**Kick-off: six-axis arc-welding robot**

A rental firm lends welding cells to fabrication shops for weeks at a time. It wants a floor-standing six-axis MIG/MAG robot arm, complete with wire feeder, spool holder and torch. Users are often new to robots, and every unit is craned, trucked and re-installed many times a year.

**Work**
- Payload 6 kg, its centre within 80 mm of the tool flange and 60 mm of the last axis; reach 1,400 mm to the wrist centre.
- Main axes at least 130°/s, wrist axes at least 270°/s.
- Base rotation at least ±150°, forearm roll at least ±135°.
- Repeatability ±0.1 mm.
- Welding at 350 A, 60% duty, with 0.8 to 1.2 mm wire.

**Fits to**
- Tool flange ISO 9409-1-40-4-M6.
- The firm's M16 floor anchors, 500 × 300 mm apart; footprint within 650 × 500 mm.
- 15 kg wire spools, 270 mm across, 100 mm wide, 52 mm bore.
- Our existing cabinet: 220 V three-phase servo supply and 24 V.

**Hard use**
- At most 230 kg ready to bolt down, with welding gear but no wire; liftable by crane.
- Spatter and grinding dust all round.
- Running into the end of an axis must not damage a main casting.
- Depot mechanics change wear parts and re-zero axes with hand tools. Axis positions survive 12 months in store and the renewal of any backup supply.

**Business**
- 300 a year.
- Works cost below €9,000, without cabinet and power source.
- We have sheet-metal, welding, turning, milling, gear-cutting and painting in house, and some moulding and printing. Foundries, forges, extruders, hardeners and drive suppliers are within a day's drive.

## Design

## What 6 kg at 1,400 mm asks of the shoulder

The shoulder axis J2 stands 155 mm ahead of J1, the lower arm is 615 long, and the wrist centre lies 620 along and 125 above the elbow axis J3. Reach is 155 + 615 + √(620² + 125²) = 1,402 mm. It needs 79° of J3's 80°.

Stretched level, with estimated link masses, J2 holds:

15 kg × 0.31 m (arm) + 16 × 0.65 (elbow) + 7.5 × 0.73 (feeder) + 6.8 × 1.03 (forearm) + 2.5 × 1.25 (wrist) + 6 × 1.44 (load) = 39 kg m, or about 385 N m.

This sum decides most of the layout.

## Where the weight and the cables go

| Choice | Taken | Rejected, and why |
|---|---|---|
| J3 drive | At the elbow | At the shoulder with a push rod: takes 7.6 kg × 9.81 × 0.615 m = 46 N m off J2. The 340 N m left still needs the same 412 N m reducer, as the next one used here gives 167. The rod and its bearings buy nothing. |
| Wire spool | On the turret | On the elbow: 15 kg × 0.615 m adds 90 N m, and 475 exceeds the reducer's 412. |
| Feeder | On the elbow | On the base: saves 54 N m, but the torch cable must then span the whole arm. |
| J1 motor | Beside the axis, through gears | On the axis: simpler, but it blocks the only path where cables merely twist. |
| Torch cable | Outside the forearm | Through the wrist: tidier, but a 32 mm cable can't pass the J4 reducer's 21 mm bore. Larger hollow units cost more. |
| J6 motor | Inside the wrist | At the elbow with shafts and bevel gears: no leads cross J5, but the gears add play and cost. |

The cost aim settles the torch cable. A mechanic can also change it without opening the arm.

## Six drives from four motor sizes

J1 and J2 share a 1.5 kW motor, J5 and J6 a 100 W one. J3 has 750 W and J4 200 W. All have brakes and absolute encoders.

| Axis | Need, N m | Motor × ratio | Reducer | Drive rated / peak | Speed |
|---|---|---|---|---|---|
| J1 | 475 to full speed in 0.3 s | 4.8 × 112.4 = 540 | 490 | 430 / 1,225 | 160°/s |
| J2 | 385 held | 4.8 × 121 = 581 | 412 | 412 / 1,029 | 148°/s |
| J3 | 110 held | 2.4 × 105 = 252 | 167 | 167 / 412 | 250°/s |
| J4 | 13 held | 0.64 × 80 = 51 | 39 | 25 / 56 | 375°/s |
| J5 | 13 held | 0.32 × 96 = 31 | 15 | 15 / 29 | 310°/s |
| J6 | 3.5 held | 0.32 × 50 = 16 | 5.4 | 5.4 / 18 | 600°/s |

J1's need is 51 kg m² × 9.3 rad/s², without its rotor, so it compares with the peak. J5's is 6 kg × 9.81 × 0.203 m, plus the wrist's own weight.

J1 to J3 use cycloidal reducers, J4 to J6 strain-wave units. Each reducer's output bearing carries its joint; a ball bearing on a trunnion supports the far side of J5. J4's bearing is rated for 258 N m of tilt. We estimate 67 at rest and 225 at J3's peak.

J1 gets 76:22 spur gears ahead of a hollow 32.54:1 reducer. Their backlash is divided by the reducer: 0.2 mm ÷ 76 ÷ 32.54 × 1,402 = 0.11 mm at the wrist centre, end to end.

## A one-sided arm

The lower arm stands beside both joints, which leaves their motors free to come out on the other side. The 39 kg beyond J3 hang about 0.14 m to one side and twist the arm with 53 N m, which favours a closed box. Its wall is 7 mm. Taken as only 140 × 60 mm to allow for its bevels, it sees 1,029 N m ÷ 86 cm³ = 12 MPa at J2's peak.

Base and turret lie behind J2, where mass costs that drive nothing, so they can be iron. The large links beyond J2 are aluminium.

## Pieces at 300 a year

Sand patterns suit this volume; die tooling for so many large, different castings would not pay back. Cored castings need draft, open core mouths and 3 mm for machining.

| Pieces | Material | Process |
|---|---|---|
| Base | Cast iron | Sand cast, milled from four sides |
| Turret | Ductile iron | Sand cast, milled |
| Lower arm, elbow housing, forearm tube, fork, wrist body | A356, ordered as T6 | Sand cast, milled or turned |
| Shoulder, elbow, rear and fork covers | A356 | Sand cast, rim faced |
| J1 gears | 16MnCr5 | Turned, hobbed, case-hardened |
| J1 cable tube, trunnion, tool flange, stop blocks | C45 | Turned or milled |
| J4 hub, wrist cap, motor flange and nose, torch clamp | 6061-T6 | Turned or milled |
| Feeder box | DC01, 1.5 mm | Laser-cut, bent, powder-coated |
| Mounting plate, spool arm, feeder bracket | S235 | Laser-cut; the last two also bent |
| Flat covers, lids, motor and plug plates | Steel or aluminium | Laser-cut |
| Cover gaskets | NBR, 1 mm | Laser-cut |
| J5 lead drum and tray | PA12 | Laser-sintered |
| Spool cover | Clear PC | Thermoformed |

Motors, reducers, belts, bearings, connectors, wire drive, shock sensor and torch are bought.

## End stops to take the blow

J1, J2 and J3 each have a bolted steel block with two polyurethane buffers. Peak torque presses on them with 1,225 ÷ 0.180 = 6.8 kN, 1,029 ÷ 0.090 = 11.4 kN and 412 ÷ 0.072 = 5.7 kN. The buffers meet a cast dog on the turret and cast shoulders in the arm. Block and buffers unbolt for renewal. These sums leave out speed: J1 arrives with ½ × 51 × 2.79² = 198 J, without its rotor. What the buffers absorb, and the force left for dog and shoulders, must be worked out before release.

J5 has one of the same buffers above and one below the fork's throat, each screwed to a cast lug with a milled seat. Without them the wrist's nose would strike the fork 130° from straight. They meet it at 120°, 5° past the range. Peak torque presses on one with 29 ÷ 0.088 = 0.33 kN, and the nose reaches the fork only if the buffer's 20 mm are squeezed by 10° × π ÷ 180 × 88 = 15 mm.

## Cables that twist and don't drag

Six cables rise through a 39 mm tube on J1. Its 165° falls on at least 0.62 m, or 266° a metre. J4's 150° falls on 0.44 m, or 341°. The cable is rated at 360.

Two trunks cross J2 and J3 in loops that enter the arm on the joint axes, so the loops keep their shape. At J5 the J6 leads wind in a flat coil. Welding current runs in 70 mm² cable along the arm's far side, beside the 8 mm gas hose. Insulating mounts keep its voltage off the robot.

## Assembly, depot and crane

1. Reducer and wheel go under the turret, then the base comes up to them.
2. J1 and J2 motors follow, then the lower arm.
3. The elbow is built aside with both its drives and bolted on.
4. Forearm, fork and wrist follow, then leads, covers and welding gear.

The J4 belt is changed through a window in the elbow, the J5 belt under a fork cover. A 6 mm key in paired slots zeroes J1 to J4, a 3 mm key J6, and a pin J5. Two backup cells feed the encoders through a board that carries a diode for each, so one holds the counts while the other is changed. A single cell lasts 8.5 Ah ÷ 0.1 mA = 85,000 h, before self-discharge.

Three M12 threads take eyebolts of 340 kg each, against 199 kg in all.

## Check against the brief

| Target | Verdict |
|---|---|
| 6 kg at 1,400 mm | Reach met, 1,402. J2 holds about 385 of 412 N m stretched, 390 with the forearm 17° lower. Whether the cables fit in the other 22 isn't shown: sum them before release, then test. Above 412, J2 needs a larger reducer |
| Speeds 130 and 270°/s | Main axes met: slowest 148. The wrist's slowest, 310, takes 310 ÷ 6 × 96 = 4,960 rpm at J5, and J4's 375 takes 375 ÷ 6 × 80 = 5,000. Both motors are rated at 3,000, which would give only 188 and 225°/s, so the orders must state these top speeds |
| Base ±150°, roll ±135° | Joints met: ±165°, ±150°. That the torch cable, with about 300 mm in hand, follows the roll isn't shown; its path must be worked out |
| ±0.1 mm | To be tested |
| 350 A, 60%; wire 0.8 to 1.2 mm | Met by the ratings: torch 350 A at 60%, cable 400 A at 60%, wire drive 0.8 to 1.2 mm |
| Tool flange, spool, cabinet supply | Met: four M6 on a 40 mm circle; 51 mm hub, 101 mm wide; 220 V motors, 24 V brakes. That our cabinet gives 4 A for the brakes must be checked |
| Anchors, footprint | Met: 500 × 300; 572 × 440 mm at the floor |
| 230 kg | Met by estimate: 199 kg |
| Crane lifting | Met by estimate: at most 105 kg on a 340 kg eyebolt |
| Spatter and dust | Covers are gasketed; to be tested |
| End-of-axis impact | Open at full speed until the buffers' sum is done. J1 to J3 to be tested; so is J5, by a run into both ends. J4 and J6 have no stops |
| Depot service, re-zeroing | Provided for; to be tried with hand tools |
| 12 months in store, renewal | Cell life met by calculation; holding the counts unplugged and during renewal to be tested |
| 300 a year | Processes chosen for it |
| €9,000 | Not costed; needs suppliers' prices before release. Served by shared motors, outside torch cable, sand castings and sheet-metal feeder |

Weak spots that stay open:

- J2's margin is thin, and J4's cable works near its twist limit.
- The outside torch cable keeps programs well inside J6's ±360°.
- The wire conduit has only 40 mm to spare with the arm stretched.
- Changing the J4 belt means unplugging four wrist leads. That cuts J5 and J6 off from the backup cells, so both must be re-zeroed.
- The gap under the turret is unsealed; it opens into a drained well, away from the wiring. If the dust test harms the reducer's seal there, the gap needs a sealing ring.
- Buffers are for an overrun already being braked, and are renewed after a full-speed blow.
- J4 and J6 rely on the control alone, and J4's leads reach their rated twist 8° past its range. Each needs a stop, or a safe limit in the cabinet; we must check whether ours has one.
- Thick places in base, turret, arm and fork may hold voids, so first castings are X-rayed.
- Lifting slings pass close to arm and torch and need padding.

design.py (build123d, millimetres) builds the pieces and their assembly, and ends with product, the parts list, where each made piece names the folder of its shop programs. Its other words: bodies: what moves as one, the first standing still; joins: how the copies of a body hold; joints: a tree, each at 0 in the pose drawn; stops: copies that meet at the end of a range; couples: gears, screws, belts and cables; cables: drawn only; order: each copy with the way it comes from, and how far; show: about six seconds of the product at work; stands: false if it is held, hung or bolted down; mounted: what a wall, door or bench holds; yearly: how many are made in a year; spec: the ratings, loads, sizes and flows of such a product; drives: what moves each axis; tools: tool points with their payload. Part 1 of 6:

FILE: design.py
"""Six-axis arc-welding robot, 6 kg at 1,400 mm, with wire feeder, spool holder and torch."""

import math
from collections import namedtuple
from functools import cache

from build123d import *


# ---------------------------------------------------------------- axes and pose
PLATE_T = 15
SHOULDER = (-155, 480)  # J2, ahead of J1 and above the foot
ARM_L = 615  # J2 to J3
ELBOW_RISE = 125  # J3 to the forearm's line
FOREARM_L = 620  # along that line to J5
FLANGE_DROP = 114  # J5 to the tool flange
ARM_LEAN, FOREARM_TILT, WRIST_BEND, TORCH_TURN = 33, 4, 101, 7
J1_RANGE, J2_RANGE, J3_RANGE = (-165, 165), (-100, 70), (-80, 80)  # J2 from upright, J3 from square
J4_RANGE, J5_RANGE, J6_RANGE = (-150, 150), (-115, 115), (-360, 360)  # J5 from straight

WORLD = Location()
FOOT = Pos(0, 0, PLATE_T)
J2 = FOOT * Pos(SHOULDER[0], 0, SHOULDER[1])
ARM = J2 * Rot(0, ARM_LEAN, 0)
ELBOW = ARM * Pos(0, 0, ARM_L) * Rot(0, FOREARM_TILT - ARM_LEAN, 0)
FOREARM = ELBOW * Pos(0, 0, ELBOW_RISE)
FORK = FOREARM * Pos(-FOREARM_L, 0, 0)
WRIST = FORK * Rot(0, 90 - WRIST_BEND, 0)
TOOL = WRIST * Rot(0, 0, TORCH_TURN)

# ---------------------------------------------------------------- shop sizes
STOCK = 3  # left on castings for machining
DRAFT = math.tan(math.radians(1.2))
PLAY, MILLED_PLAY = 0.03, 0.14  # off the diameter of a turned and of a milled pilot in its H7 bore
LEAD_IN = 0.6  # chamfer at the mouth of a seat
EDGE_BREAK = 0.4  # on cut edges that a hand meets, where the piece is too large to tumble
POINT = 0.5 / math.tan(math.radians(59))  # length of a drill's point, over its diameter
PITCH = {3: 0.5, 4: 0.7, 5: 0.8, 6: 1, 8: 1.25, 10: 1.5, 12: 1.75, 14: 2}
CLEAR = {3: 3.4, 4: 4.5, 5: 5.5, 6: 6.6, 8: 9, 10: 11, 12: 13.5, 14: 15.5}
HEAD = {3: (5.5, 2.5), 4: (7, 3), 5: (8.5, 4), 6: (10, 5), 8: (13, 6), 10: (16, 8), 12: (18, 10), 14: (21, 12)}  # ISO 4762: across, key
BUTTON = {3: (5.7, 1.65, 2), 4: (7.6, 2.2, 2.5), 5: (9.5, 2.75, 3)}  # ISO 7380: across, high, key
GASKET_T, GASKET = 1, 0.8  # the sheet under every cover, free and squeezed
Pin = namedtuple("Pin", "d length proud")  # a dowel: pressed into one piece, it stands proud into the next
LINK_PIN, SMALL_PIN = Pin(8, 20, 8), Pin(4, 10, 4)
PIN_FIT = 0.02  # a dowel's seat is reamed so much under its size, and the hole that slips over it so much over
SLOT_PLAY, SLOT_RUN = 0.1, 1  # a dowel that only clocks stands in a slot: so much wider than it, and running on so far each way
ZERO_KEY, ZERO_DEEP = 6, 4  # an axis is at its zero when a key of this width enters the slots of both its links
EYE_M, EYE_DEEP, EYE_SEAT = 12, 22, 32  # thread and seat of a DIN 580 eyebolt, 340 kg, which is taken out before the robot moves

# ---------------------------------------------------------------- modelling aids
# A "way" such as "-Y" is the side that a face looks to. Levels are coordinates on that axis; points are on the other two, in the order x, y, z.
MIDDLE = (0, 0)
UPWARD = (Align.CENTER, Align.CENTER, Align.MIN)


def spot(way, level, point=MIDDLE):
    place = list(point)
    place.insert("XYZ".index(way[-1]), level)
    return Vector(*place)


def sign(way):
    return -1 if way[0] == "-" else 1


def facing(way, level, point=MIDDLE, turn=0):
    """A frame on that face with its z along the way, and its x turned from the face's first axis toward the second."""
    return Plane(spot(way, level, point), spot(way, 0, polar(1, turn)), spot(way, sign(way))).location


def polar(radius, angle, at=MIDDLE):
    return at[0] + radius * math.cos(math.radians(angle)), at[1] + radius * math.sin(math.radians(angle))


def ring(pcd, count, start=0, at=MIDDLE):
    return [polar(pcd / 2, start + 360 * k / count, at) for k in range(count)]


def grid(us, vs):
    return [(u, v) for u in us for v in vs]


def both(size, at=0):
    return at - size, at + size


def oblong(u0, u1, v0, v1, r):
    return [(u1 - r, v0 + r, r), (u1 - r, v1 - r, r), (u0 + r, v1 - r, r), (u0 + r, v0 + r, r)]


def arcs(circles, inset=0):
    """An outline drawn anticlockwise round circles (u, v, r), hollow where r is negative: each arc's start, middle, end, centre and radius. Tangents join them."""
    circles = [(u, v, r - inset) for u, v, r in circles]
    normals = [math.degrees(math.atan2(b[1] - a[1], b[0] - a[0]) - math.acos((a[2] - b[2]) / math.dist(a[:2], b[:2])))
               for a, b in zip(circles, circles[1:] + circles[:1])]
    out = []
    for (u, v, r), come, go in zip(circles, normals[-1:] + normals, normals):
        sweep = (go - come) % 360 if r > 0 else -((come - go) % 360)
        out.append((*(polar(r, come + sweep * f, (u, v)) for f in (0, 0.5, 1)), (u, v), r))
    return out


def rim(circles, way="Z", level=0, inset=0):
    if len(circles) == 1:
        return Wire.make_circle(circles[0][2] - inset, Plane(facing(way, level, circles[0][:2])))
    bows = [[spot(way, level, p) for p in bow[:3]] for bow in arcs(circles, inset)]
    return Wire([e for a, b in zip(bows, bows[1:] + bows[:1]) for e in (Edge.make_three_point_arc(*a), Edge.make_line(a[2], b[0]))])


def eased(solid, way, ends):
    """The solid with the edges of its end faces rounded: ends are (level, radius)."""
    for level, radius in ends:
        if radius:
            solid = solid.fillet(radius, [e for e in solid.edges() if all(abs((e @ t).dot(spot(way[-1], 1)) - level) < 1e-4 for t in (0, 0.3, 1))])
    return solid


def slab(circles, way, low, high, edges=(0, 0), inset=0, parting=0, draft=DRAFT):
    """An outline drawn out from low to high, drafted both ways from the parting, with rounded edges."""
    levels = [low, parting, high] if draft and low < parting < high else [low, high]
    widest = min(max(parting, low), high)
    solid = Solid.make_loft([rim(circles, way, h, inset + draft * abs(h - widest)) for h in levels], ruled=True)
    return eased(solid, way, zip((low, high), edges))


def prism(circles, way, low, high, edges=(0, 0), inset=0):
    return eased(Solid.extrude(Face(rim(circles, way, low, inset)), spot(way[-1], high - low)), way, zip((low, high), edges))


def rod(d, way, start, end, at=MIDDLE):
    return Solid.make_cylinder(d / 2, abs(end - start), Plane(facing("+" + way[-1], min(start, end), at)))


def brick(xs, ys, zs):
    return Solid.make_box(*(abs(b - a) for a, b in (xs, ys, zs)), Plane((min(xs), min(ys), min(zs))))


def half(profile):
    """The half section of a round piece, through corners (r, z) or (r, z, c): c is a chamfer, or a radius if negative."""
    corners, runs = [Vector(p[0], 0, p[1]) for p in profile], []
    for k, p in enumerate(profile):
        c, here = p[2] if len(p) > 2 else 0, corners[k]
        back, on = ((corners[(k + step) % len(corners)] - here).normalized() for step in (-1, 1))
        angle = math.radians(back.get_angle(on)) / 2
        leg = c if c >= 0 else -c / math.tan(angle)
        crown = [here + (back + on).normalized() * (c - c / math.sin(angle))] if c < 0 else []
        runs.append([here + back * leg, *crown, here + on * leg] if c else [here])
    edges = []
    for run, after in zip(runs, runs[1:] + runs[:1]):
        if len(run) > 1:
            edges.append(Edge.make_line(*run) if len(run) == 2 else Edge.make_three_point_arc(*run))
        edges.append(Edge.make_line(run[-1], after[0]))
    return Face(Wire(edges))


def spun(profile, place=WORLD):
    return Solid.revolve(half(profile), 360, Axis.Z).moved(place)


# Machined features. A piece lists them in the order of cutting.
class Flat(namedtuple("Flat", "way level box high wall frame", defaults=(STOCK + 2, None, WORLD))):
    """A face cut to its level within box (u0, u1, v0, v1); wall is the side of the box, 0 to 3, at which the cut ends in a step."""

    def solids(self):
        u0, u1, v0, v1 = self.box
        corners = [spot(self.way, self.level, p) for p in ((u0, v0), (u1, v0), (u1, v1), (u0, v1))]
        return [Solid.extrude(Face(Wire.make_polygon(corners)), spot(self.way, sign(self.way) * self.high)).moved(self.frame)]


class Bore(namedtuple("Bore", "way top floor d points fit led", defaults=([MIDDLE], False, True))):
    """Round seats from top to floor; a fit is H7 and has a lead-in, unless it is entered from its other end."""

    def solids(self):
        r, depth, c = self.d / 2, abs(self.top - self.floor), LEAD_IN * (self.fit and self.led)
        profile = [(0, 0), (r + c, 0), *([(r, -c)] if c else []), (r, -depth), (0, -depth)]
        return [spun(profile, facing(self.way, self.top, p)) for p in self.points]


class Mouth(namedtuple("Mouth", "way top d")):
    """The lead-in of a seat that is bored from its other end."""

    def solids(self):
        return [spun([(0, 0), (self.d / 2 + LEAD_IN, 0), (self.d / 2 - 0.2, -LEAD_IN - 0.2), (0, -LEAD_IN - 0.2)], facing(self.way, self.top))]


class Spigot(namedtuple("Spigot", "way top floor d outer")):
    """A pilot left standing from top to floor, with a lead-in and a flat shoulder out to outer."""

    def solids(self):
        r, depth = self.d / 2, abs(self.top - self.floor)
        return [spun([(r - LEAD_IN, 0), (self.outer / 2, 0), (self.outer / 2, -depth), (r, -depth), (r, -LEAD_IN)], facing(self.way, self.top))]


class Recess(namedtuple("Recess", "way top floor box r")):
    """An oblong pocket with round corners."""

    def solids(self):
        return [prism(oblong(*self.box, self.r), self.way, *sorted((self.top, self.floor)))]


class Notch(namedtuple("Notch", "way top floor d runs")):
    """Slots d wide, each from a round end out through the edge: runs are (from, to)."""

    def solids(self):
        return [prism([(*a, self.d / 2), (*b, self.d / 2)], self.way, *sorted((self.top, self.floor))) for a, b in self.runs]


class Slot(namedtuple("Slot", "way top floor d ends")):
    """A closed slot d wide between two round ends, with finished flanks."""

    def solids(self):
        return [prism([(*p, self.d / 2) for p in self.ends], self.way, *sorted((self.top, self.floor)))]


class Drill(namedtuple("Drill", "way top points d depth reamed", defaults=(False,))):
    def solids(self):
        r = self.d / 2
        return [spun([(0, 0), (r, 0), (r, -self.depth), (0, -self.depth - POINT * self.d)], facing(self.way, self.top, p)) for p in self.points]


class Tap(namedtuple("Tap", "way top points d depth fine frame", defaults=(None, WORLD))):
    """Metric threads, drilled three pitches deeper than they are tapped."""

    @property
    def pitch(self):
        return self.fine or PITCH[self.d]

    @property
    def core(self):
        return round(self.d - self.pitch + 0.001, 1)

    @property
    def drilled(self):
        return self.depth + 3 * self.pitch

    def solids(self):
        r, c = self.d / 2, self.core / 2
        profile = [(0, 0), (r, 0), (r, -self.depth), (c, -self.depth), (c, -self.drilled), (0, -self.drilled - POINT * self.core)]
        return [spun(profile, self.frame * facing(self.way, self.top, p)) for p in self.points]

    def threads(self):
        return [{"male": False, "d": self.d, "pitch": self.pitch, "from": list(spot(self.way, self.top, p)),
                 "to": list(spot(self.way, self.top - sign(self.way) * self.depth, p))} for p in self.points]


def pin_seat(way, top, points, pin):
    """The reamed hole into which a dowel is pressed."""
    return Drill(way, top, points, pin.d - PIN_FIT, pin.length - pin.proud, True)


def pin_hole(way, top, points, pin):
    """The reamed hole that slips over it."""
    return Drill(way, top, points, pin.d + PIN_FIT, pin.proud + 0.5, True)


def pin_slot(way, top, radius, angle, pin, at=MIDDLE):
    """The slot that slips over a dowel and points to the pilot that places the piece, so that their distance may stray."""
    return Slot(way, top, top - sign(way) * (pin.proud + 0.5), pin.d + SLOT_PLAY, [polar(r, angle, at) for r in both(SLOT_RUN, radius)])


def zero_slot(way, top, floor, radii, angle, at=MIDDLE, wide=ZERO_KEY):
    return Notch(way, top, floor, wide, [[polar(radius, angle, at) for radius in radii]])


def cut(*features):
    """Takes the features out of the part that is being built."""
    for feature in features:
        add(feature.solids(), mode=Mode.SUBTRACT)


def blend(solid, radius):
    """Adds a solid to the part that is being built, with a fillet where the two meet."""
    add(solid)
    fillet(edges(Select.NEW), radius)


def square(size, at=MIDDLE):
    return *both(size, at[0]), *both(size, at[1])


def spread(halves, at=MIDDLE):
    return *both(halves[0], at[0]), *both(halves[1], at[1])


def folded(corners, t, way, low, high):
    """Sheet of thickness t lying to the left of the corners' line, from low to high, bent square; a corner's third number is its inside radius, else t."""
    points, radii = [Vector(*p[:2]) for p in corners], [(*p, t)[2] for p in corners]
    runs = [(b - a).normalized() for a, b in zip(points, points[1:])]
    lefts = [Vector(-u.Y, u.X) for u in runs]
    sides = []
    for off in (0, t):
        last, edges = points[0] + lefts[0] * off, []
        for p, r, u, v, m, n in zip(points[1:], radii[1:], runs, runs[1:], lefts, lefts[1:]):
            radius = r + (t - off if u.cross(v).Z > 0 else off)
            corner = p + (m + n) * off
            bow = corner - u * radius, corner + (v - u) * (radius * (1 - math.sqrt(0.5))), corner + v * radius
            edges += [(last, bow[0]), bow]
            last = bow[2]
        sides.append([*edges, (last, points[-1] + lefts[-1] * off)])
    loop = [*sides[0], (sides[0][-1][1], sides[1][-1][1]), *(e[::-1] for e in sides[1][::-1]), (sides[1][0][0], sides[0][0][0])]
    loop = [[spot(way, low, (p.X, p.Y)) for p in e] for e in loop]
    return Solid.extrude(Face(Wire([Edge.make_line(*e) if len(e) == 2 else Edge.make_three_point_arc(*e) for e in loop])), spot(way, high - low))


# ---------------------------------------------------------------- bought drives
# AC servo with brake and absolute encoder: flange, pilot, pilot height, bolt circle, screw, flange thickness, shaft, shaft length, key, end thread, length
Servo = namedtuple("Servo", "flange pilot step pcd screw ft shaft reach key end length kg name")
SERVO_130 = Servo(130, 110, 5, 145, 8, 12, 22, 55, 6, 6, 150, 7.2, "AC servo motor 220 V 1.5 kW, 4.8 N m, 130 flange, with 24 V brake and absolute encoder")
SERVO_80 = Servo(80, 70, 3, 90, 6, 8, 19, 35, 6, 5, 142, 2.9, "AC servo motor 220 V 750 W, 2.4 N m, 80 flange, with 24 V brake and absolute encoder")
SERVO_60 = Servo(60, 50, 3, 70, 5, 7, 11, 30, 4, 4, 110, 1.3, "AC servo motor 220 V 200 W, 0.64 N m, 60 flange, with 24 V brake and absolute encoder")
SERVO_40 = Servo(40, 30, 2.5, 46, 4, 5, 8, 25, 3, 3, 97, 0.6, "AC servo motor 220 V 100 W, 0.32 N m, 40 flange, with 24 V brake and absolute encoder")
STATOR_END, BRAKE_END = 0.58, 0.82  # shares of a servo's length
CORD, GROOVE = 2, (2.7, 1.6)  # O-rings, and their groove's width and depth

# Reducer with its own output bearing: flange, its thickness, bolt circle, screws and their size; pilot and its depth below the seat;
# output face above the seat, its diameter, bolt circle, screws and their size; the input's diameter, bore, and its two ends; grams of case, output and input
Reducer = namedtuple("Reducer", "od ft pcd count screw pilot depth rise out out_pcd out_count out_screw shaft bore back front ratio grams name")
RV_50 = Reducer(222, 20, 204, 12, 8, 182, 22, 46, 160, 124, 9, 10, 70, 50, -30, 10, 32.54, (8300, 5500, 800), "cycloidal reducer, hollow, size 50, 32.54 to 1, 490 N m")
RV_40 = Reducer(190, 24, 175, 16, 8, 160, 30, 46, 135, 100, 6, 14, 36, 22, -38, 38, 121, (5200, 3700, 400), "cycloidal reducer, size 40, 121 to 1, 412 N m")
RV_20 = Reducer(145, 20, 135, 16, 6, 124, 25, 40, 105, 76, 6, 10, 30, 19, -33, 33, 105, (2600, 1900, 200), "cycloidal reducer, size 20, 105 to 1, 167 N m")
# J4's bearing carries forearm, wrist and 6 kg: 67 N m at rest, 205 when J2 and J3 reach full speed in 0.3 s, and about 225 when J3's peak speeds up the arm and its own rotor
WAVE_25 = Reducer(110, 8, 102, 12, 4, 86, 25.5, 21, 74, 56, 8, 5, 26, 21, -31.5, 20, 50, (1480, 520, 100), "strain wave reducer, hollow, size 25, 50 to 1, 39 N m, tilting moment 258 N m")
WAVE_17 = Reducer(80, 7, 73, 12, 3, 64, 2, 20, 54, 38, 8, 4, 24, 19, -7, 19, 80, (300, 240, 50), "strain wave reducer, flat, size 17, 80 to 1, 15 N m")
WAVE_14 = Reducer(74, 7, 67, 8, 3, 56, 8, 28, 38, 17, 8, 3, 18, 8, -17.5, 10, 50, (330, 160, 30), "strain wave reducer, size 14, 50 to 1, 5.4 N m")
INPUT_END = {RV_50: (84, 66, 5), WAVE_25: (34, 27.5, 3), WAVE_17: (34, 27.5, 3)}  # diameter, circle and size of six threads for a wheel
DIRECT = {RV_40: (SERVO_130, 44), RV_20: (SERVO_80, 37), WAVE_14: (SERVO_40, 21)}  # the servo in the input's bore, and its flange below the seat
OUT_PILOT = 3  # how far an output enters its link
RV_LIP, WAVE_LIP = 6, 4  # the output stands so far out of the case
OUT_PIN = {RV_50: (62, 180), RV_40: (50, 180), RV_20: (38, 180), WAVE_25: (28, 22.5), WAVE_17: (19, 22.5), WAVE_14: (14.5, 180)}  # radius and angle of the dowel that clocks the link
J1_INLET = (0, 45)  # grease enters the hollow reducer through its carrier


def is_rv(unit):
    return unit in (RV_50, RV_40, RV_20)


def servo_ring(servo):
    return servo.pilot + 2.5


def output_ring(unit):
    """The bore of the O-ring between the grease and the output's screws."""
    return {RV_50: 102, RV_40: 50, RV_20: 40}[unit]


def ring_groove(bore, top):
    """The groove of an O-ring in a face that looks up."""
    r = (bore + CORD) / 2
    return spun([(r - GROOVE[0] / 2, top), (r + GROOVE[0] / 2, top), (r + GROOVE[0] / 2, top - GROOVE[1]), (r - GROOVE[0] / 2, top - GROOVE[1])])


def servo_plug(servo, which):
    """Middle and size of the keyed power (0) or encoder (1) plug on a servo's +x side."""
    size = min(servo.flange / 6, 14)
    return Vector(servo.flange / 2 + size / 2, (which - 0.5) * (size + 2), -servo.length * (0.7, 0.89)[which]), size


def add_plug(servo, which):
    at, size = servo_plug(servo, which)
    add(prism(oblong(servo.flange / 5, at.X + size / 2, *both(size / 2, at.Y), 1), "Z", *both(0.06 * servo.length, at.Z)))


@cache
def make_servo_stator(servo):
    end, corners = -STATOR_END * servo.length, ring(servo.pcd, 4, 45)
    with BuildPart() as stator:
        with BuildSketch():
            Rectangle(servo.flange, servo.flange)
            Circle(servo.pcd / 2 + HEAD[servo.screw][0] / 2 + 1, mode=Mode.INTERSECT)
        extrude(amount=end)
        Cylinder((servo.pilot - PLAY) / 2, servo.step, align=UPWARD)
        chamfer(stator.edges().sort_by(Axis.Z)[-1], 0.5)
        wide = HEAD[servo.screw][0] / 2 + 1
        add([prism([(*p, wide), (p[0] * 1.5, p[1] * 1.5, 2 * wide)], "Z", end, -servo.ft) for p in corners], mode=Mode.SUBTRACT)  # flutes for the screws
        cut(Drill("+Z", 0, corners, CLEAR[servo.screw], servo.ft))
        add([rod(servo.flange / 2 + 1, "Z", end, -servo.ft), rod(servo.shaft + 4.1, "Z", -servo.ft, servo.step)], mode=Mode.SUBTRACT)
        if servo.flange >= 80:
            add(ring_groove(servo_ring(servo), 0), mode=Mode.SUBTRACT)
    return stator.part


@cache
def make_servo_brake(servo):
    top, end, r, bore = -STATOR_END * servo.length, -BRAKE_END * servo.length, 0.42 * servo.flange, servo.shaft / 2 + 2.05
    with BuildPart() as brake:
        revolve(half([(bore, top), (r, top), (r, end, 1), (bore, end)]), Axis.Z)
        add_plug(servo, 0)
        add(rod(0.6 * servo.flange + 1, "Z", end + 5, end + 11), mode=Mode.SUBTRACT)  # room of the friction disc
    return brake.part


@cache
def make_servo_encoder(servo):
    top, r = -BRAKE_END * servo.length, min(0.36 * servo.flange, 35)
    with BuildPart() as encoder:
        revolve(half([(0, -servo.length), (r, -servo.length, -2), (r, top), (0, top)]), Axis.Z)
        add_plug(servo, 1)
        add(rod(2 * r - 8, "Z", top, 4 - servo.length), mode=Mode.SUBTRACT)
    return encoder.part


def servo_end(servo):
    return Tap("+Z", servo.reach, [MIDDLE], servo.end, 2.5 * servo.end)


@cache
def make_servo_rotor(servo):
    shaft, neck, pack, disc = (servo.shaft - PLAY) / 2, servo.shaft / 2 + 2, servo.flange / 4, 0.3 * servo.flange
    end, brake, code = -STATOR_END * servo.length, -BRAKE_END * servo.length, min(0.36 * servo.flange, 35) - 6
    shoulder = servo.step + 1
    with BuildPart() as rotor:  # shaft, magnets, brake disc and code disc
        revolve(half([(0, servo.reach), (shaft, servo.reach, 0.5), (shaft, shoulder), (neck, shoulder), (neck, -servo.ft - 0.2), (pack, -servo.ft - 0.2),
                      (pack, end + 0.2), (neck, end + 0.2), (neck, brake + 10.5), (disc, brake + 10.5), (disc, brake + 5.5), (neck, brake + 5.5),
                      (neck, brake - 4), (code, brake - 4), (code, brake - 6), (0, brake - 6)]), Axis.Z)
        add(prism([(0, shoulder + 4, servo.key / 2 - 0.01), (0, servo.reach - 5, servo.key / 2 - 0.01)], "X", 0, servo.shaft / 2 + 0.4 * servo.key))  # DIN 6885 key
        cut(servo_end(servo))
    return rotor.part


def keyed_bore(servo, low, high):
    """A hub's bore and DIN 6885 keyway for a servo's shaft."""
    return [rod(servo.shaft, "Z", low, high), brick((0, keyway_top(servo)), both(servo.key / 2), (low, high))]


def keyway_top(servo):
    return round(servo.shaft / 2 + 0.47 * servo.key, 1)


def case_holes(unit, at=MIDDLE):
    return ring(unit.pcd, unit.count, 180 / unit.count, at)


def output_holes(unit, at=MIDDLE):
    return ring(unit.out_pcd, unit.out_count, 30 * (unit.out_count == 6), at)


def output_pin(unit, at=MIDDLE):
    return [polar(*OUT_PIN[unit], at)], LINK_PIN if is_rv(unit) else SMALL_PIN


def output_taps(unit):
    return Tap("+Z", unit.rise, output_holes(unit), unit.out_screw, 2 * unit.out_screw + 3)


def input_taps(unit):
    _, pcd, size = INPUT_END[unit]
    return Tap("-Z", unit.back, ring(pcd, 6), size, 2 * size - 1)


@cache
def make_reducer_case(unit):
    r, top, seat = (unit.pilot - PLAY) / 2, unit.rise - (RV_LIP if is_rv(unit) else WAVE_LIP), unit.out / 2 + 0.1
    with BuildPart() as case:
        revolve(half([(unit.shaft / 2 + 0.1, -unit.depth), (r, -unit.depth, 0.5), (r, 0), (unit.od / 2, 0, 0.4), (unit.od / 2, unit.ft, 0.4), (r, unit.ft),
                      (r, top, 0.5), (seat, top), (seat, 2), (unit.shaft / 2 + 0.1, 2)]), Axis.Z)
        cut(Drill("+Z", unit.ft, case_holes(unit), CLEAR[unit.screw], unit.ft))
        if is_rv(unit):
            add(spun([(r, -4), (r, -4 - GROOVE[0]), (r - GROOVE[1], -4 - GROOVE[0]), (r - GROOVE[1], -4)]), mode=Mode.SUBTRACT)
    return case.part


@cache
def make_reducer_output(unit):
    r, inner = (unit.out - PLAY) / 2, unit.shaft / 2 + 0.1
    bore = {RV_50: unit.bore / 2, WAVE_14: 4}.get(unit)
    step = [(bore, unit.rise), (bore, unit.front + 4), (inner, unit.front + 4)] if bore else [(inner, unit.rise)]
    with BuildPart() as output:
        revolve(half([(inner, 2.1), (r, 2.1), (r, unit.rise, 0.5), *step]), Axis.Z)
        cut(output_taps(unit), pin_seat("+Z", unit.rise, *output_pin(unit)))
        if unit is RV_50:
            cut(Drill("+Z", unit.rise, [(J1_INLET[0], -J1_INLET[1])], 7, unit.rise))
        if is_rv(unit):
            add(ring_groove(output_ring(unit), unit.rise), mode=Mode.SUBTRACT)
    return output.part


def input_seat(unit):
    """Where the end screw's head bears in a reducer's input."""
    return unit.front - DIRECT[unit][0].end * is_rv(unit)


@cache
def make_reducer_input(unit):
    with BuildPart() as shaft:
        revolve(half([(0, unit.back), (unit.shaft / 2, unit.back), (unit.shaft / 2, unit.front, 0.4), (0, unit.front)]), Axis.Z)
        if unit in DIRECT:
            servo, below = DIRECT[unit]
            add(keyed_bore(servo, unit.back, servo.reach - below + 1), mode=Mode.SUBTRACT)
            add([rod(CLEAR[servo.end], "Z", unit.back, unit.front), rod(HEAD[servo.end][0] + 1, "Z", input_seat(unit), unit.front + 1)], mode=Mode.SUBTRACT)
        else:
            r = (INPUT_END[unit][0] - PLAY) / 2
            revolve(half([(0, unit.back), (r, unit.back, 0.5), (r, -unit.depth - 0.1), (0, -unit.depth - 0.1)]), Axis.Z)
            add(rod(unit.bore, "Z", unit.back, unit.front), mode=Mode.SUBTRACT)
            cut(input_taps(unit))
    return shaft.part


# HTD 3M belts, 9 wide, and their pulleys
BELT_PITCH, BELT_W, BELT_BACK, BELT_LAND = 3, 9, 0.8, 0.38
BELT_TOOTH = [(0.35, 1.15), (0.88, 0.55), (1.1, 0)]
PULLEY_FACE, PULLEY_RIM, PULLEY_HUB, PULLEY_HUB_D = 10.3, 1.2, 7.5, 20
PULLEY_W = PULLEY_FACE + 2 * PULLEY_RIM
BIG_TEETH, J4_TEETH, J5_TEETH = 48, 30, 40
J4_BELT, J5_BELT = 75, 140
PULLEY_SEAT, PULLEY_WEB = 3, 6  # the large pulley's recess for the reducer's input, and the web under its screws
SET_SCREW = 4


def pitch_radius(teeth):
    return teeth * BELT_PITCH / (2 * math.pi)


def belt_span(belt, small):
    """The distance between the pulleys at which the belt is taut."""
    r1, r2, span = pitch_radius(BIG_TEETH), pitch_radius(small), belt * BELT_PITCH / 2
    for _ in range(20):
        a = math.asin((r1 - r2) / span)
        span = (belt * BELT_PITCH - r1 * (math.pi + 2 * a) - r2 * (math.pi - 2 * a)) / (2 * math.cos(a))
    return span


def belt_phases(belt, small):
    """Where the belt's teeth call for a groove on the large and on the small pulley, in degrees from the line between them."""
    r1, r2, span = pitch_radius(BIG_TEETH), pitch_radius(small), belt_span(belt, small)
    start = math.acos((r1 - r2) / span)
    reached = r1 * (2 * math.pi - 2 * start) + span * math.sin(start)
    return math.degrees(start + BELT_PITCH / 2 / r1) % (360 / BIG_TEETH), math.degrees((BELT_PITCH / 2 - reached) / r2 - start) % (360 / small)


@cache
def make_belt(belt, small):
    r1, r2, span = pitch_radius(BIG_TEETH), pitch_radius(small), belt_span(belt, small)
    pitch_line = [(0, 0, r1), (span, 0, r2)]
    path = rim(pitch_line)
    flank = [(-u, h) for u, h in BELT_TOOTH[::-1]] + BELT_TOOTH
    inside = []
    for k in range(belt):
        for u, depth in flank:
            s = ((k + 0.5) * BELT_PITCH + u) / (belt * BELT_PITCH)
            inside.append(path @ s + Vector(0, 0, 1).cross(path % s) * (BELT_LAND + depth))
    with BuildPart() as band:
        extrude(Face(rim(pitch_line, inset=-BELT_BACK), [Wire.make_polygon(inside)]), BELT_W / 2, both=True)
    return band.part


def add_pulley_rim(teeth, low):
    r = pitch_radius(teeth) - BELT_LAND
    with BuildSketch(Plane.XY.offset(low + PULLEY_RIM), mode=Mode.PRIVATE) as toothed:
        Circle(r)
        with PolarLocations(r, teeth):
            Polygon((0.3, 1), (-0.8, 0.92), (-1.28, 0.4), (-1.28, -0.4), (-0.8, -0.92), (0.3, -1), align=None, mode=Mode.SUBTRACT)
    add(Solid.extrude(toothed.sketch.face(), (0, 0, PULLEY_FACE)))
    add([rod(2 * r + 4, "Z", z, z + PULLEY_RIM) for z in (low, low + PULLEY_W - PULLEY_RIM)])


@cache
def make_motor_pulley(teeth, servo):
    with BuildPart() as pulley:
        Cylinder(PULLEY_HUB_D / 2, PULLEY_HUB, align=UPWARD)
        add_pulley_rim(teeth, PULLEY_HUB)
        add(keyed_bore(servo, 0, PULLEY_HUB + PULLEY_W), mode=Mode.SUBTRACT)
        add(rod(SET_SCREW, "Y", 0, PULLEY_HUB_D, (0, PULLEY_HUB / 2)), mode=Mode.SUBTRACT)
    return pulley.part


@cache
def make_reducer_pulley():
    end, pcd, size = INPUT_END[WAVE_25]
    with BuildPart() as pulley:
        add_pulley_rim(BIG_TEETH, 0)
        cut(Bore("-Z", 0, PULLEY_SEAT, end, fit=True), Bore("+Z", PULLEY_W, PULLEY_SEAT + PULLEY_WEB, end + 2), Bore("+Z", PULLEY_W, 0, WAVE_25.bore),
            Drill("+Z", PULLEY_W, ring(pcd, 6), CLEAR[size], PULLEY_W - PULLEY_SEAT))
    return pulley.part


# ---------------------------------------------------------------- standard parts
def hexagon(across, low, high):
    return Solid.extrude(Face(Wire.make_polygon([(*p, low) for p in ring(across / math.cos(math.pi / 6), 6)])), (0, 0, high - low))


@cache
def make_screw(d, length, button=False):
    across, high, key = BUTTON[d] if button else (HEAD[d][0], d, HEAD[d][1])
    crown = [(across / 2, 0.15 * high), (0.42 * across, 0.6 * high), (0.62 * key, high)] if button else [(across / 2, high, 0.1 * d)]
    with BuildPart() as screw:
        revolve(half([(0, -length), (d / 2, -length, min(0.12 * d, 0.6)), (d / 2, 0), (across / 2, 0), *crown, (0, high)]), Axis.Z)
        add(hexagon(key, 0.45 * high, high), mode=Mode.SUBTRACT)
    return screw.part


@cache
def make_set_screw(d, length):
    with BuildPart() as screw:
        revolve(half([(0, -length), (d / 2, -length, 0.5), (d / 2, 0), (0, 0)]), Axis.Z)
        add(hexagon(d / 2, -2, 0), mode=Mode.SUBTRACT)
    return screw.part


@cache
def make_sleeve(bore, outside, high):
    """A washer, spacer or bearing ring."""
    with BuildPart() as sleeve:
        revolve(half([(bore / 2, 0), (outside / 2, 0, 0.3), (outside / 2, high, 0.3), (bore / 2, high)]), Axis.Z)
    return sleeve.part


BALL_D, BALLS = 3, 28


def make_bearing_outer(bore, outside, wide):
    pitch = (bore + outside) / 2
    with BuildPart() as race:
        add(make_sleeve(pitch + 0.6 * BALL_D, outside, wide))
        with Locations((0, 0, wide / 2)):
            Torus(pitch / 2, BALL_D / 2 + 0.02, mode=Mode.SUBTRACT)
    return race.part


def make_bearing_inner(bore, outside, wide):
    pitch = (bore + outside) / 2
    with BuildPart() as race:
        add(make_sleeve(bore, pitch - 0.6 * BALL_D, wide))
        with Locations((0, 0, wide / 2)), PolarLocations(pitch / 2, BALLS):
            Sphere(BALL_D / 2)
    return race.part


@cache
def make_o_ring(bore):
    with BuildPart() as o_ring:
        Torus((bore + CORD) / 2, CORD / 2)
    return o_ring.part


@cache
def make_lip_seal(shaft, outside, high):
    r, big = shaft / 2, outside / 2
    with BuildPart() as seal:
        revolve(half([(big, 0), (big, high), (r + 0.6, high), (r - 0.1, 0.3 * high), (r + 0.8, 0.2 * high), (r + 1.6, high - 1.2), (big - 1.2, high - 1.2), (big - 1.2, 0)]), Axis.Z)
    return seal.part


LUG_T, LUG_END, LUG_TUBE = 1.6, 14, 4.2  # tube lug for 2.5 mm2 and M4


@cache
def make_earth_lug():
    with BuildPart() as lug:
        add([prism([(0, 0, 4), (7, 0, 1.5)], "Z", 0, LUG_T), rod(LUG_TUBE, "X", 7, LUG_END, (0, LUG_TUBE / 2))])
        add([rod(4.3, "Z", 0, LUG_T), rod(2.6, "X", 9, LUG_END, (0, LUG_TUBE / 2))], mode=Mode.SUBTRACT)
    return lug.part


PLUG_D, PLUG_L, UNION_HIGH = 8, 8, 16  # DIN 908 M8 x 1, and the hose union of that thread
PORT_M, GREASE_HOSE_D = 14, 6  # the grease ports on the outside


@cache
def make_grease_plug():
    with BuildPart() as plug:
        revolve(half([(0, -PLUG_L), (PLUG_D / 2, -PLUG_L, 0.5), (PLUG_D / 2, 0), (6, 0), (6, 3, 0.4), (0, 3)]), Axis.Z)
        add(hexagon(4, -1, 3), mode=Mode.SUBTRACT)
    return plug.part


@cache
def make_grease_fitting():
    with BuildPart() as union:
        revolve(half([(0, -PLUG_L), (PLUG_D / 2, -PLUG_L, 0.5), (PLUG_D / 2, 0), (5, 0), (5, UNION_HIGH, 1), (0, UNION_HIGH)]), Axis.Z)
        add(hexagon(11, 0, 5))
        Hole(2)
    return union.part


BUFFER_D, BUFFER_L, BUFFER_STUD = 25, 20, (6, 10)  # cast polyurethane on a steel foot


@cache
def make_buffer():
    stud, long = BUFFER_STUD
    with BuildPart() as buffer:
        revolve(half([(0, -long), (stud / 2, -long, 0.5), (stud / 2, 0), (BUFFER_D / 2, 0), (BUFFER_D / 2, BUFFER_L, -4), (0, BUFFER_L)]), Axis.Z)
    return buffer.part


Clip = namedtuple("Clip", "d screw wide")  # DIN 3016 clip with a rubber lining
BUNDLE_CLIP, COUPLER_CLIP, HOSE_CLIP, MOTOR_CLIP, LEAD_CLIP = Clip(45, 6, 20), Clip(36, 6, 15), Clip(25, 6, 15), Clip(17, 6, 15), Clip(8, 4, 9)
CLIP_T = 2


def clip_eye(clip):
    """The middle of a clip's loop, beside and above the seat of its screw; the bundle runs along y."""
    return clip.d / 2 + CLIP_T + clip.screw + 1, clip.d / 2 + CLIP_T


@cache
def make_clip(clip):
    reach, high = clip_eye(clip)
    with BuildPart() as band:
        add([rod(clip.d + 2 * CLIP_T, "Y", *both(clip.wide / 2), (reach, high)), brick((0, reach), both(clip.wide / 2), (0, CLIP_T)), rod(clip.wide, "Z", 0, CLIP_T)])
        add([rod(clip.d, "Y", *both(clip.wide), (reach, high)), rod(CLEAR[clip.screw], "Z", 0, CLIP_T)], mode=Mode.SUBTRACT)
    return band.part


# The two trunk cables end in tails of different lengths, each with a small plug. One behind the other, these pass each opening beside the other cable, and a split frame then closes round both
TRUNK_D, SLEEVE_D = 14, 32
ENTRY_HOLE, ENTRY_HALF, ENTRY_T, ENTRY_HIGH, ENTRY_PITCH, ENTRY_LINING = 38, (36, 23), 12, 26, 29, 6
TRUNKS_AT = grid((0,), (7.5, -7.5))  # power, signal
# The J1 harness as it lies in its tube: x, y and diameter of the two trunks, of J1's and J2's power leads, and of their encoder leads
HARNESS = [*((*p, TRUNK_D) for p in TRUNKS_AT), (12, 0, 8), (-12, 0, 8), (9, -12, 6), (-9, -12, 6)]


def entry_screws(at=MIDDLE, turn=0):
    return ring(2 * ENTRY_PITCH, 2, turn, at)


@cache
def make_trunk_gland():
    with BuildPart() as frame:
        add([prism(oblong(*both(ENTRY_HALF[0]), *both(ENTRY_HALF[1]), 8), "Z", 0, ENTRY_T, (0, 2)), prism([(0, 0, SLEEVE_D / 2 + 3)], "Z", ENTRY_T, ENTRY_HIGH, (0, 1.5))])
        add(rod(ENTRY_HOLE - 0.6, "Z", -ENTRY_LINING, 0) - rod(SLEEVE_D, "Z", -ENTRY_LINING, 0))  # the collar that lines the opening
        add([rod(TRUNK_D + 0.4, "Z", 0, ENTRY_HIGH, p) for p in TRUNKS_AT], mode=Mode.SUBTRACT)
        add(brick(both(ENTRY_HALF[0] + 1), both(0.3), (ENTRY_T - 1, ENTRY_HIGH)) - rod(SLEEVE_D, "Z", 0, ENTRY_HIGH - 1), mode=Mode.SUBTRACT)  # seam of its halves
        cut(Drill("+Z", ENTRY_T, entry_screws(), CLEAR[5], ENTRY_T))
    return frame.part


GLAND_THREAD = 8


def gland_height(m):
    return round(0.6 * m + 12)


@cache
def make_gland(m, cable):
    with BuildPart() as gland:
        revolve(half([(0, -GLAND_THREAD), (m / 2, -GLAND_THREAD, 0.6), (m / 2, 0), (m / 2 + 1, 0), (m / 2 + 1, gland_height(m), -4), (0, gland_height(m))]), Axis.Z)
        add([hexagon(m + 4, 0, 5), hexagon(m + 4, 9, gland_height(m) - 6)])
        Hole(cable / 2 + 0.25)
    return gland.part


# ---------------------------------------------------------------- base
FOOT_HALF, FOOT_T, FOOT_CORNER, FOOT_SEAT, FOOT_SPLIT = 185, 23, 25, 21, 10
FOOT_BOLTS = [*grid(both(160), both(128)), *grid(both(128), both(160))]
FOOT_RELIEF = (52, 6)  # half width and height of the gap under each side but the rear
DRUM_R, DRUM_TOP, BASE_WALL = 170, 240, 7
BOX_END, BOX_HALF, BOX_TOP = 265, 104, 235
BOX_MOUTH = (-82, 82, 32, 213)
BOX_SCREWS = [*grid(both(91), (22, 122, 223)), (0, 22), (0, 223)]
J1_SEAT = 180  # the turret's face on the reducer
J1_OUT = J1_SEAT - RV_50.rise
DECK_UNDER = J1_OUT - 18
TUBE_D, TUBE_BORE, TUBE_FLANGE, TUBE_FLANGE_T, TUBE_TOP = 45, 39, 76, 5, 266  # J1 cable tube
TUBE_SCREWS = ring(62, 4, 45)
J1_OUT_SCREWS = output_holes(RV_50)
BASE_EARTH_TURN = -20
BASE_EARTH = polar(RV_50.out_pcd / 2, BASE_EARTH_TURN)  # under the deck
FOOT_PIN_R, FOOT_PIN_ANGLE = 204, 45
FOOT_PINS = ring(2 * FOOT_PIN_R, 2, FOOT_PIN_ANGLE)  # the first dowel places the base; the second, in a slot along their line, only clocks it
BASE_EYE, BASE_EYE_SEAT = (238, -60), BOX_TOP - 2
FLOOR_D, FLOOR_SEAT, FLOOR_T, FLOOR_MOUTH, BASE_FLOOR_SCREWS = 303, 11, 2, 280, ring(291, 8, 22.5)  # the plate that shuts the wiring room
HARNESS_Z, CLIP_POST_R, CLIP_ANGLE = 58, 122, 135  # the harness circles the wiring room, and is clamped on its far side
CLIP_POST, CLIP_POST_Z = polar(CLIP_POST_R, CLIP_ANGLE), HARNESS_Z + clip_eye(BUNDLE_CLIP)[1]  # hangs from the deck
WELL_FLOOR = J1_OUT - 5
DRAINS = grid(both(20), (WELL_FLOOR + 3,))  # lead what falls into the well round the reducer to the outside
# J1 stop: at 180 from the axis the drive's 1,225 N m press with 6.8 kN; two M10 and a dowel shear at about 90 kN
STOP_X, STOP_HALF, STOP_NOSE, STOP_Z, STOP_BAR = (-193, -158), 48, 13, (206, 255), 229  # the bar under its nose lies along the drum
STOP_PIN = (0, (STOP_Z[0] + STOP_BAR) / 2)
STOP_SCREWS = grid(both(36), STOP_PIN[1:])
BASE_CUTS = [
    Flat("-Z", 0, square(FOOT_HALF + 1)),
    Bore("-Z", 0, FLOOR_SEAT, FLOOR_D + 1),
    Bore("-Z", CLIP_POST_Z - STOCK, CLIP_POST_Z, 21, [CLIP_POST]),
    Bore("-Z", DECK_UNDER - STOCK - 1, DECK_UNDER, 156),
    Bore("-Z", DECK_UNDER, DECK_UNDER + GROOVE[1], TUBE_D + 2 * GROOVE[0]),
    Drill("-Z", 0, FOOT_BOLTS, CLEAR[12], FOOT_T + 1),
    Drill("-Z", DECK_UNDER, J1_OUT_SCREWS, CLEAR[10], 25),
    Tap("-Z", DECK_UNDER, TUBE_SCREWS, 5, 10),
    Tap("-Z", DECK_UNDER, [BASE_EARTH], 4, 9),
    Tap("-Z", DECK_UNDER, [J1_INLET], PLUG_D, 20, 1),
    Tap("-Z", CLIP_POST_Z, [CLIP_POST], 6, 13),
    Tap("-Z", FLOOR_SEAT, BASE_FLOOR_SCREWS, 5, 9),
    pin_hole("-Z", 0, FOOT_PINS[:1], LINK_PIN),
    pin_slot("-Z", 0, FOOT_PIN_R, FOOT_PIN_ANGLE + 180, LINK_PIN),
    Flat("+Z", DRUM_TOP, square(DRUM_R + 4)),
    Bore("+Z", J1_OUT + OUT_PILOT + STOCK + 1, J1_OUT + OUT_PILOT, 190),
    Bore("+Z", J1_OUT + OUT_PILOT, J1_OUT, RV_50.out, fit=True),
    Bore("+Z", J1_OUT, DECK_UNDER - 0.5, TUBE_D, fit=True),
    Bore("+Z", FOOT_T + 1, FOOT_SEAT, 21, FOOT_BOLTS),
    Bore("+Z", BOX_TOP + 1, BASE_EYE_SEAT, EYE_SEAT, [BASE_EYE]),
    Tap("+Z", BASE_EYE_SEAT, [BASE_EYE], EYE_M, EYE_DEEP),
    pin_slot("+Z", J1_OUT, *OUT_PIN[RV_50], LINK_PIN),
    zero_slot("+Z", DRUM_TOP, DRUM_TOP - ZERO_DEEP, (DRUM_R - 8, DRUM_R + 2), 90),
    Flat("+X", BOX_END, (*both(BOX_HALF + 1), 0, DRUM_TOP), high=10),
    Tap("+X", BOX_END, BOX_SCREWS, 5, 10),
    Flat("-X", STOP_X[1], (*both(STOP_HALF + 6), STOP_Z[0] - 1, DRUM_TOP + 5), high=10, wall=2),
    Tap("-X", STOP_X[1], STOP_SCREWS, 10, 26),
    pin_hole("-X", STOP_X[1], [STOP_PIN], LINK_PIN),
    Drill("-X", 3 - DRUM_R, DRAINS, 8, 15),
]
DECK_HOLES = Drill("+Z", WELL_FLOOR, ring(256, 8, 22.5), 8.5, 13)  # bolt the casting to its fixture, and are then plugged


@cache
def base_outside():
    a, b = FOOT_HALF - FOOT_CORNER, FOOT_HALF - 2 * FOOT_CORNER
    corners = [(x, y, FOOT_CORNER) for x, y in ((a, b), (b, a), (-b, a), (-a, b), (-a, -b), (-b, -a), (b, -a), (a, -b))]
    drum = slab([(0, 0, DRUM_R)], "Z", FOOT_SPLIT, DRUM_TOP + STOCK, parting=FOOT_SPLIT)
    blend = [(95, BOX_HALF + 16, 10), (141, BOX_HALF + 20, -20)]
    plan = [*((x, -y, r) for x, y, r in blend), *oblong(0, BOX_END + 5.9, *both(BOX_HALF), 11)[:2], *blend[::-1]]
    box = slab(plan, "Z", FOOT_SPLIT, BOX_TOP, (0, 5), parting=FOOT_SPLIT, draft=0.9 * DRAFT)
    root = spun([(0, FOOT_T - 5), (DRUM_R + 9, FOOT_T - 5), (DRUM_R + 9, FOOT_T - 0.3), (DRUM_R + 0.1, FOOT_T + 0.3, -7), (DRUM_R - 1.5, FOOT_T + 14), (0, FOOT_T + 14)])
    wide, high = FOOT_RELIEF
    with BuildPart() as outside:
        add([drum, box, root, slab(corners, "Z", -STOCK, FOOT_T, (0, 4), parting=FOOT_SPLIT)])
        for box in ((*both(wide), *both(FOOT_HALF + 20)), (-FOOT_HALF - 20, 0, *both(wide))):
            add(slab(oblong(*box, 10), "Z", -STOCK - 1, high, (0, 3), draft=0.2, parting=-STOCK - 1), mode=Mode.SUBTRACT)
    return outside.part

@cache
def base_room():
    inner = DRUM_R - BASE_WALL
    with BuildPart() as room:
        revolve(half([(0, -STOCK - 1), (139, -STOCK - 1), (140, 18), (inner - 1, 18, -4), (inner - 3, DECK_UNDER + 2, -5), (80, DECK_UNDER + 2), (73, DECK_UNDER - STOCK),
                      (18, DECK_UNDER - STOCK), (18, J1_OUT + OUT_PILOT + STOCK), (90, J1_OUT + OUT_PILOT + STOCK), (100, WELL_FLOOR), (inner - 3, WELL_FLOOR, -5),
                      (inner - 5, DRUM_TOP - 30), (inner - 13, DRUM_TOP - 22), (inner - 13, DRUM_TOP + STOCK + 1), (0, DRUM_TOP + STOCK + 1)]), Axis.Z)
        box = prism(oblong(*both(BOX_HALF - BASE_WALL - 4), FOOT_SPLIT + 8, BOX_TOP - 8, 6), "X", 100, BOX_END - 12, (0, 4))
        add(box - rod(2 * DRUM_R - 6, "Z", DECK_UNDER - 6, DRUM_TOP))
        add(prism(oblong(*BOX_MOUTH, 10), "X", BOX_END - 20, BOX_END + 8))
        pad = spun([(inner - 22, DRUM_TOP + STOCK + 2), (inner - 22, STOP_Z[0], -6), (inner + 2, STOP_Z[0] - 24), (inner + 2, DRUM_TOP + STOCK + 2)])
        add(pad & prism(oblong(-DRUM_R - 20, -100, *both(STOP_HALF + 2), 8), "Z", J1_OUT, DRUM_TOP + STOCK + 3), mode=Mode.SUBTRACT)  # behind the stop
        add(slab([(*CLIP_POST, 10.5)], "Z", CLIP_POST_Z - 2, DECK_UNDER + 4, parting=DECK_UNDER + 4), mode=Mode.SUBTRACT)
        add(prism([(*BASE_EYE, 14), (BOX_END - 14, BASE_EYE[1], 14)], "Z", BASE_EYE_SEAT - EYE_DEEP - 13, BOX_TOP, (6, 0)) & brick((0, BOX_END - 6), both(BOX_HALF), (0, DRUM_TOP)), mode=Mode.SUBTRACT)  # under the eyebolt
    return room.part


def cast_piece(outside, room, cuts):
    with BuildPart() as casting:
        add(outside)
        add(room, mode=Mode.SUBTRACT)
        cut(*cuts)
    return casting.part


def make_base():
    return cast_piece(base_outside(), base_room(), [DECK_HOLES, *BASE_CUTS])


# ---------------------------------------------------------------- stops of J2 and J3
# A steel block on the far side carries two buffers, which meet cast shoulders in the arm's hub. It is drawn with x away from the joint, about the buffers' line.
# J2's 1,029 N m press on it with 11.4 kN and J3's 412 with 5.7; two M12 and a dowel shear at about 90 kN.
Stop = namedtuple("Stop", "radius angle")
J2_STOP, J3_STOP, STOP_SPARE = Stop(90, -70), Stop(72, 90), 2  # degrees beyond the working range
ARM_STOP_NOSE, ARM_STOP_FOOT, ARM_STOP_HALF, ARM_STOP_T, ARM_BUFFER_Z = 12, (24, 50), 42, 27, 14
ARM_STOP_PIN = (sum(ARM_STOP_FOOT) / 2, 0)
ARM_STOP_SCREWS = grid(ARM_STOP_PIN[:1], both(29))


def on_stop(stop, points, at=MIDDLE):
    """Points or circles of a stop block, on the link that carries it."""
    return [(*polar(v, stop.angle + 90, polar(stop.radius + u, stop.angle, at)), *r) for u, v, *r in points]


def stop_pad(stop, at=MIDDLE):
    return on_stop(stop, oblong(0, ARM_STOP_FOOT[1] + 1, *both(ARM_STOP_HALF + 1), 12), at)


def stop_holes(stop, level, at=MIDDLE):
    return [Tap("+Y", level, on_stop(stop, ARM_STOP_SCREWS, at), 12, 34), pin_hole("+Y", level, on_stop(stop, [ARM_STOP_PIN], at), LINK_PIN)]


def entry_cuts(top, face, at, wall):
    """The seat of a trunk gland on a link's far side."""
    return [Recess("+Y", top, face, (*both(ENTRY_HALF[0] + 2, at[0]), *both(ENTRY_HALF[1] + 2, at[1])), 10), Bore("+Y", face, face - wall, ENTRY_HOLE, [at]), Tap("+Y", face, entry_screws(at), 5, 11)]


# ---------------------------------------------------------------- turret
DISC_R, DISC_Z, TURRET_WALL = 166, (243, 290), 7
HOOD_HALF, HOOD_END, HOOD_UNDER, HOOD_SLOPE, HOOD_TOP = 88, 208, 257, 23, 481  # the top is measured over J1
HOOD = Pos(0, 0, HOOD_TOP) * Rot(0, HOOD_SLOPE, 0)
HOOD_MOUTH, HOOD_LID, HOOD_LID_T = (-12, 192, -75, 75), (-28, 212, -86, 86), 3
HOOD_SCREWS = grid((-16, 92, 200), both(81))
BARREL_R, BARREL_MOUTH = 104, 168
CAP2_SEAT, BARREL_END, ARM_FACE = -94, 92, 95  # ends of the shoulder barrel, and the arm's face beyond it
ARM_OUT = ARM_FACE + OUT_PILOT
J2_SEAT = ARM_OUT - RV_40.rise
J2_MOTOR = J2_SEAT - DIRECT[RV_40][1]
J2_CLOCK = -58  # the motor's plugs lie in the cap's tail
CAP2_BASE = [(0, 0, 96), (-30, -152, -56), (66, -112, 32)]
CAP2_FACE = [(4, 3, 68), (-19, -137, -68), (62, -106, 17)]
CAP2_SCREWS = [polar(90, 65), polar(90, 185), (78, -134)]
MODULE, PINION_TEETH, WHEEL_TEETH = 2, 22, 76
J1_MOTOR_AT, J1_MOTOR = (MODULE * (PINION_TEETH + WHEEL_TEETH) / 2, 0), 262
J1_PAD_HALF = SERVO_130.flange / 2  # the cast pad is as wide as the motor's flange, so that its milled seat runs out over both sides
GEAR_ROOF, PINION_FLOOR, PINION_SUMP = 236, 204.5, 195
J1_SEAL, J1_SEAL_Z = (TUBE_D, 62, 8), GEAR_ROOF + 1
J1_OUTLET, J1_PORT, HARNESS_POST, HARNESS_POST_L = (14, 52), (14, 318), (8, -52), 140
J2_OUTLET, J2_OUTLET_SEAT = (SHOULDER[0], J2_SEAT - RV_40.depth - 1), SHOULDER[1] + BARREL_R - 4  # old grease leaves behind the reducer
J2_ZERO, COUPLER_AT = 55, (178, 345)
GUSSET, ZERO_LUG = [(14, 290, 10), (14, 392, 10), (-40, 478, 6), (-40, 290, 6)], [(-164, 316, 9), (-150, 316, 9)]
# The robot hangs from three eyebolts, in the turret's two posts and the base's rear box, with J1 at 0, the lower arm 45 back, and forearm and torch upright; none then carries over 105 kg
POST_HALF, POST_TOP, POST_RIM = 18, 398, 15
POSTS = [(-16, -122), (62, 117)]  # threads of the lifting posts, where an eye turns clear of the wall
POST_FACES = [(x, y + math.copysign(POST_RIM, y)) for x, y in POSTS]
SPOOL_PAD, SPOOL_FACE = (38, 104, 275, 352), -130
SPOOL_SCREWS = grid((56, 90), (329,))
REAR_LUG, REAR_LUG_FACE, EARTH_AT = (120, 184, HOOD_UNDER + 2, 306), -112, (132, 284)
REAR_BOSS, REAR_BOSS_FACE = (156, 180, HOOD_UNDER + 3, 284), -124
DOG, DOG_HALF = [(189, 242, 4), (189, 264, 4), (160, 264, 4), (160, 246.5, 4), (165.5, 239.5, -3), (172.5, 242, 4)], 11  # meets the J1 stop
TURRET_ENTRY, TURRET_FACE = (0, 362), HOOD_HALF - 1.5
TURRET_CUTS = [
    Flat("-Z", J1_SEAT, square(145), high=6),
    Bore("-Z", J1_SEAT, PINION_FLOOR + 1.5, RV_50.pilot, fit=True),  # it runs on past the floor of the pinion's pocket, and leaves no lip there
    Bore("-Z", GEAR_ROOF, J1_SEAL_Z + J1_SEAL[2], J1_SEAL[1], fit=True),
    Tap("-Z", J1_SEAT, case_holes(RV_50), 8, 17),
    zero_slot("-Z", DISC_Z[0] + 1, DISC_Z[0] + 2 + ZERO_DEEP, (DRUM_R - 8, DRUM_R + 2), 90),
    Bore("+Z", J1_MOTOR + STOCK + 1, J1_MOTOR - 1, 80, [J1_MOTOR_AT]),
    Recess("+Z", J1_MOTOR + STOCK + 2, J1_MOTOR, square(68, J1_MOTOR_AT), 32),
    Bore("+Z", J1_MOTOR, J1_MOTOR - 6, SERVO_130.pilot, [J1_MOTOR_AT], fit=True),
    Bore("+Z", J1_MOTOR - 6, PINION_FLOOR, 56, [J1_MOTOR_AT]),
    Bore("+Z", PINION_FLOOR, PINION_SUMP, 32, [J1_MOTOR_AT]),
    Bore("+Z", J1_MOTOR + STOCK + 1, J1_MOTOR, 13, [J1_OUTLET, HARNESS_POST]),
    Bore("+Z", SHOULDER[1] + BARREL_R + 1, J2_OUTLET_SEAT, 15, [J2_OUTLET]),
    *(Recess("+Z", POST_TOP + STOCK + 1, POST_TOP, (*both(POST_HALF + 8, x), *both(EYE_SEAT / 2 + 4, y + math.copysign(4, y))), 11) for x, y in POSTS),
    Tap("+Z", POST_TOP, POSTS, EYE_M, EYE_DEEP),
    Tap("+Z", J1_MOTOR, ring(SERVO_130.pcd, 4, 45, J1_MOTOR_AT), 8, 11),
    Tap("+Z", J1_MOTOR, [J1_OUTLET], PLUG_D, 28, 1),
    Tap("+Z", J1_MOTOR, [HARNESS_POST], 6, 13),
    Tap("+Z", J2_OUTLET_SEAT, [J2_OUTLET], PLUG_D, 19, 1),
    Flat("+Y", BARREL_END, (*both(BARREL_R + 1, SHOULDER[0]), SHOULDER[1] - 150, SHOULDER[1] + BARREL_R + 1)),
    Bore("+Y", BARREL_END, J2_SEAT, RV_40.od + 2, [SHOULDER]),
    Bore("+Y", J2_SEAT, J2_SEAT - RV_40.depth - 2, RV_40.pilot, [SHOULDER], fit=True),
    Bore("+Y", J2_SEAT - RV_40.depth - 2, J2_MOTOR - STOCK - 1, SERVO_130.pilot, [SHOULDER], fit=True),
    Tap("+Y", J2_SEAT, case_holes(RV_40, SHOULDER), 8, 19),
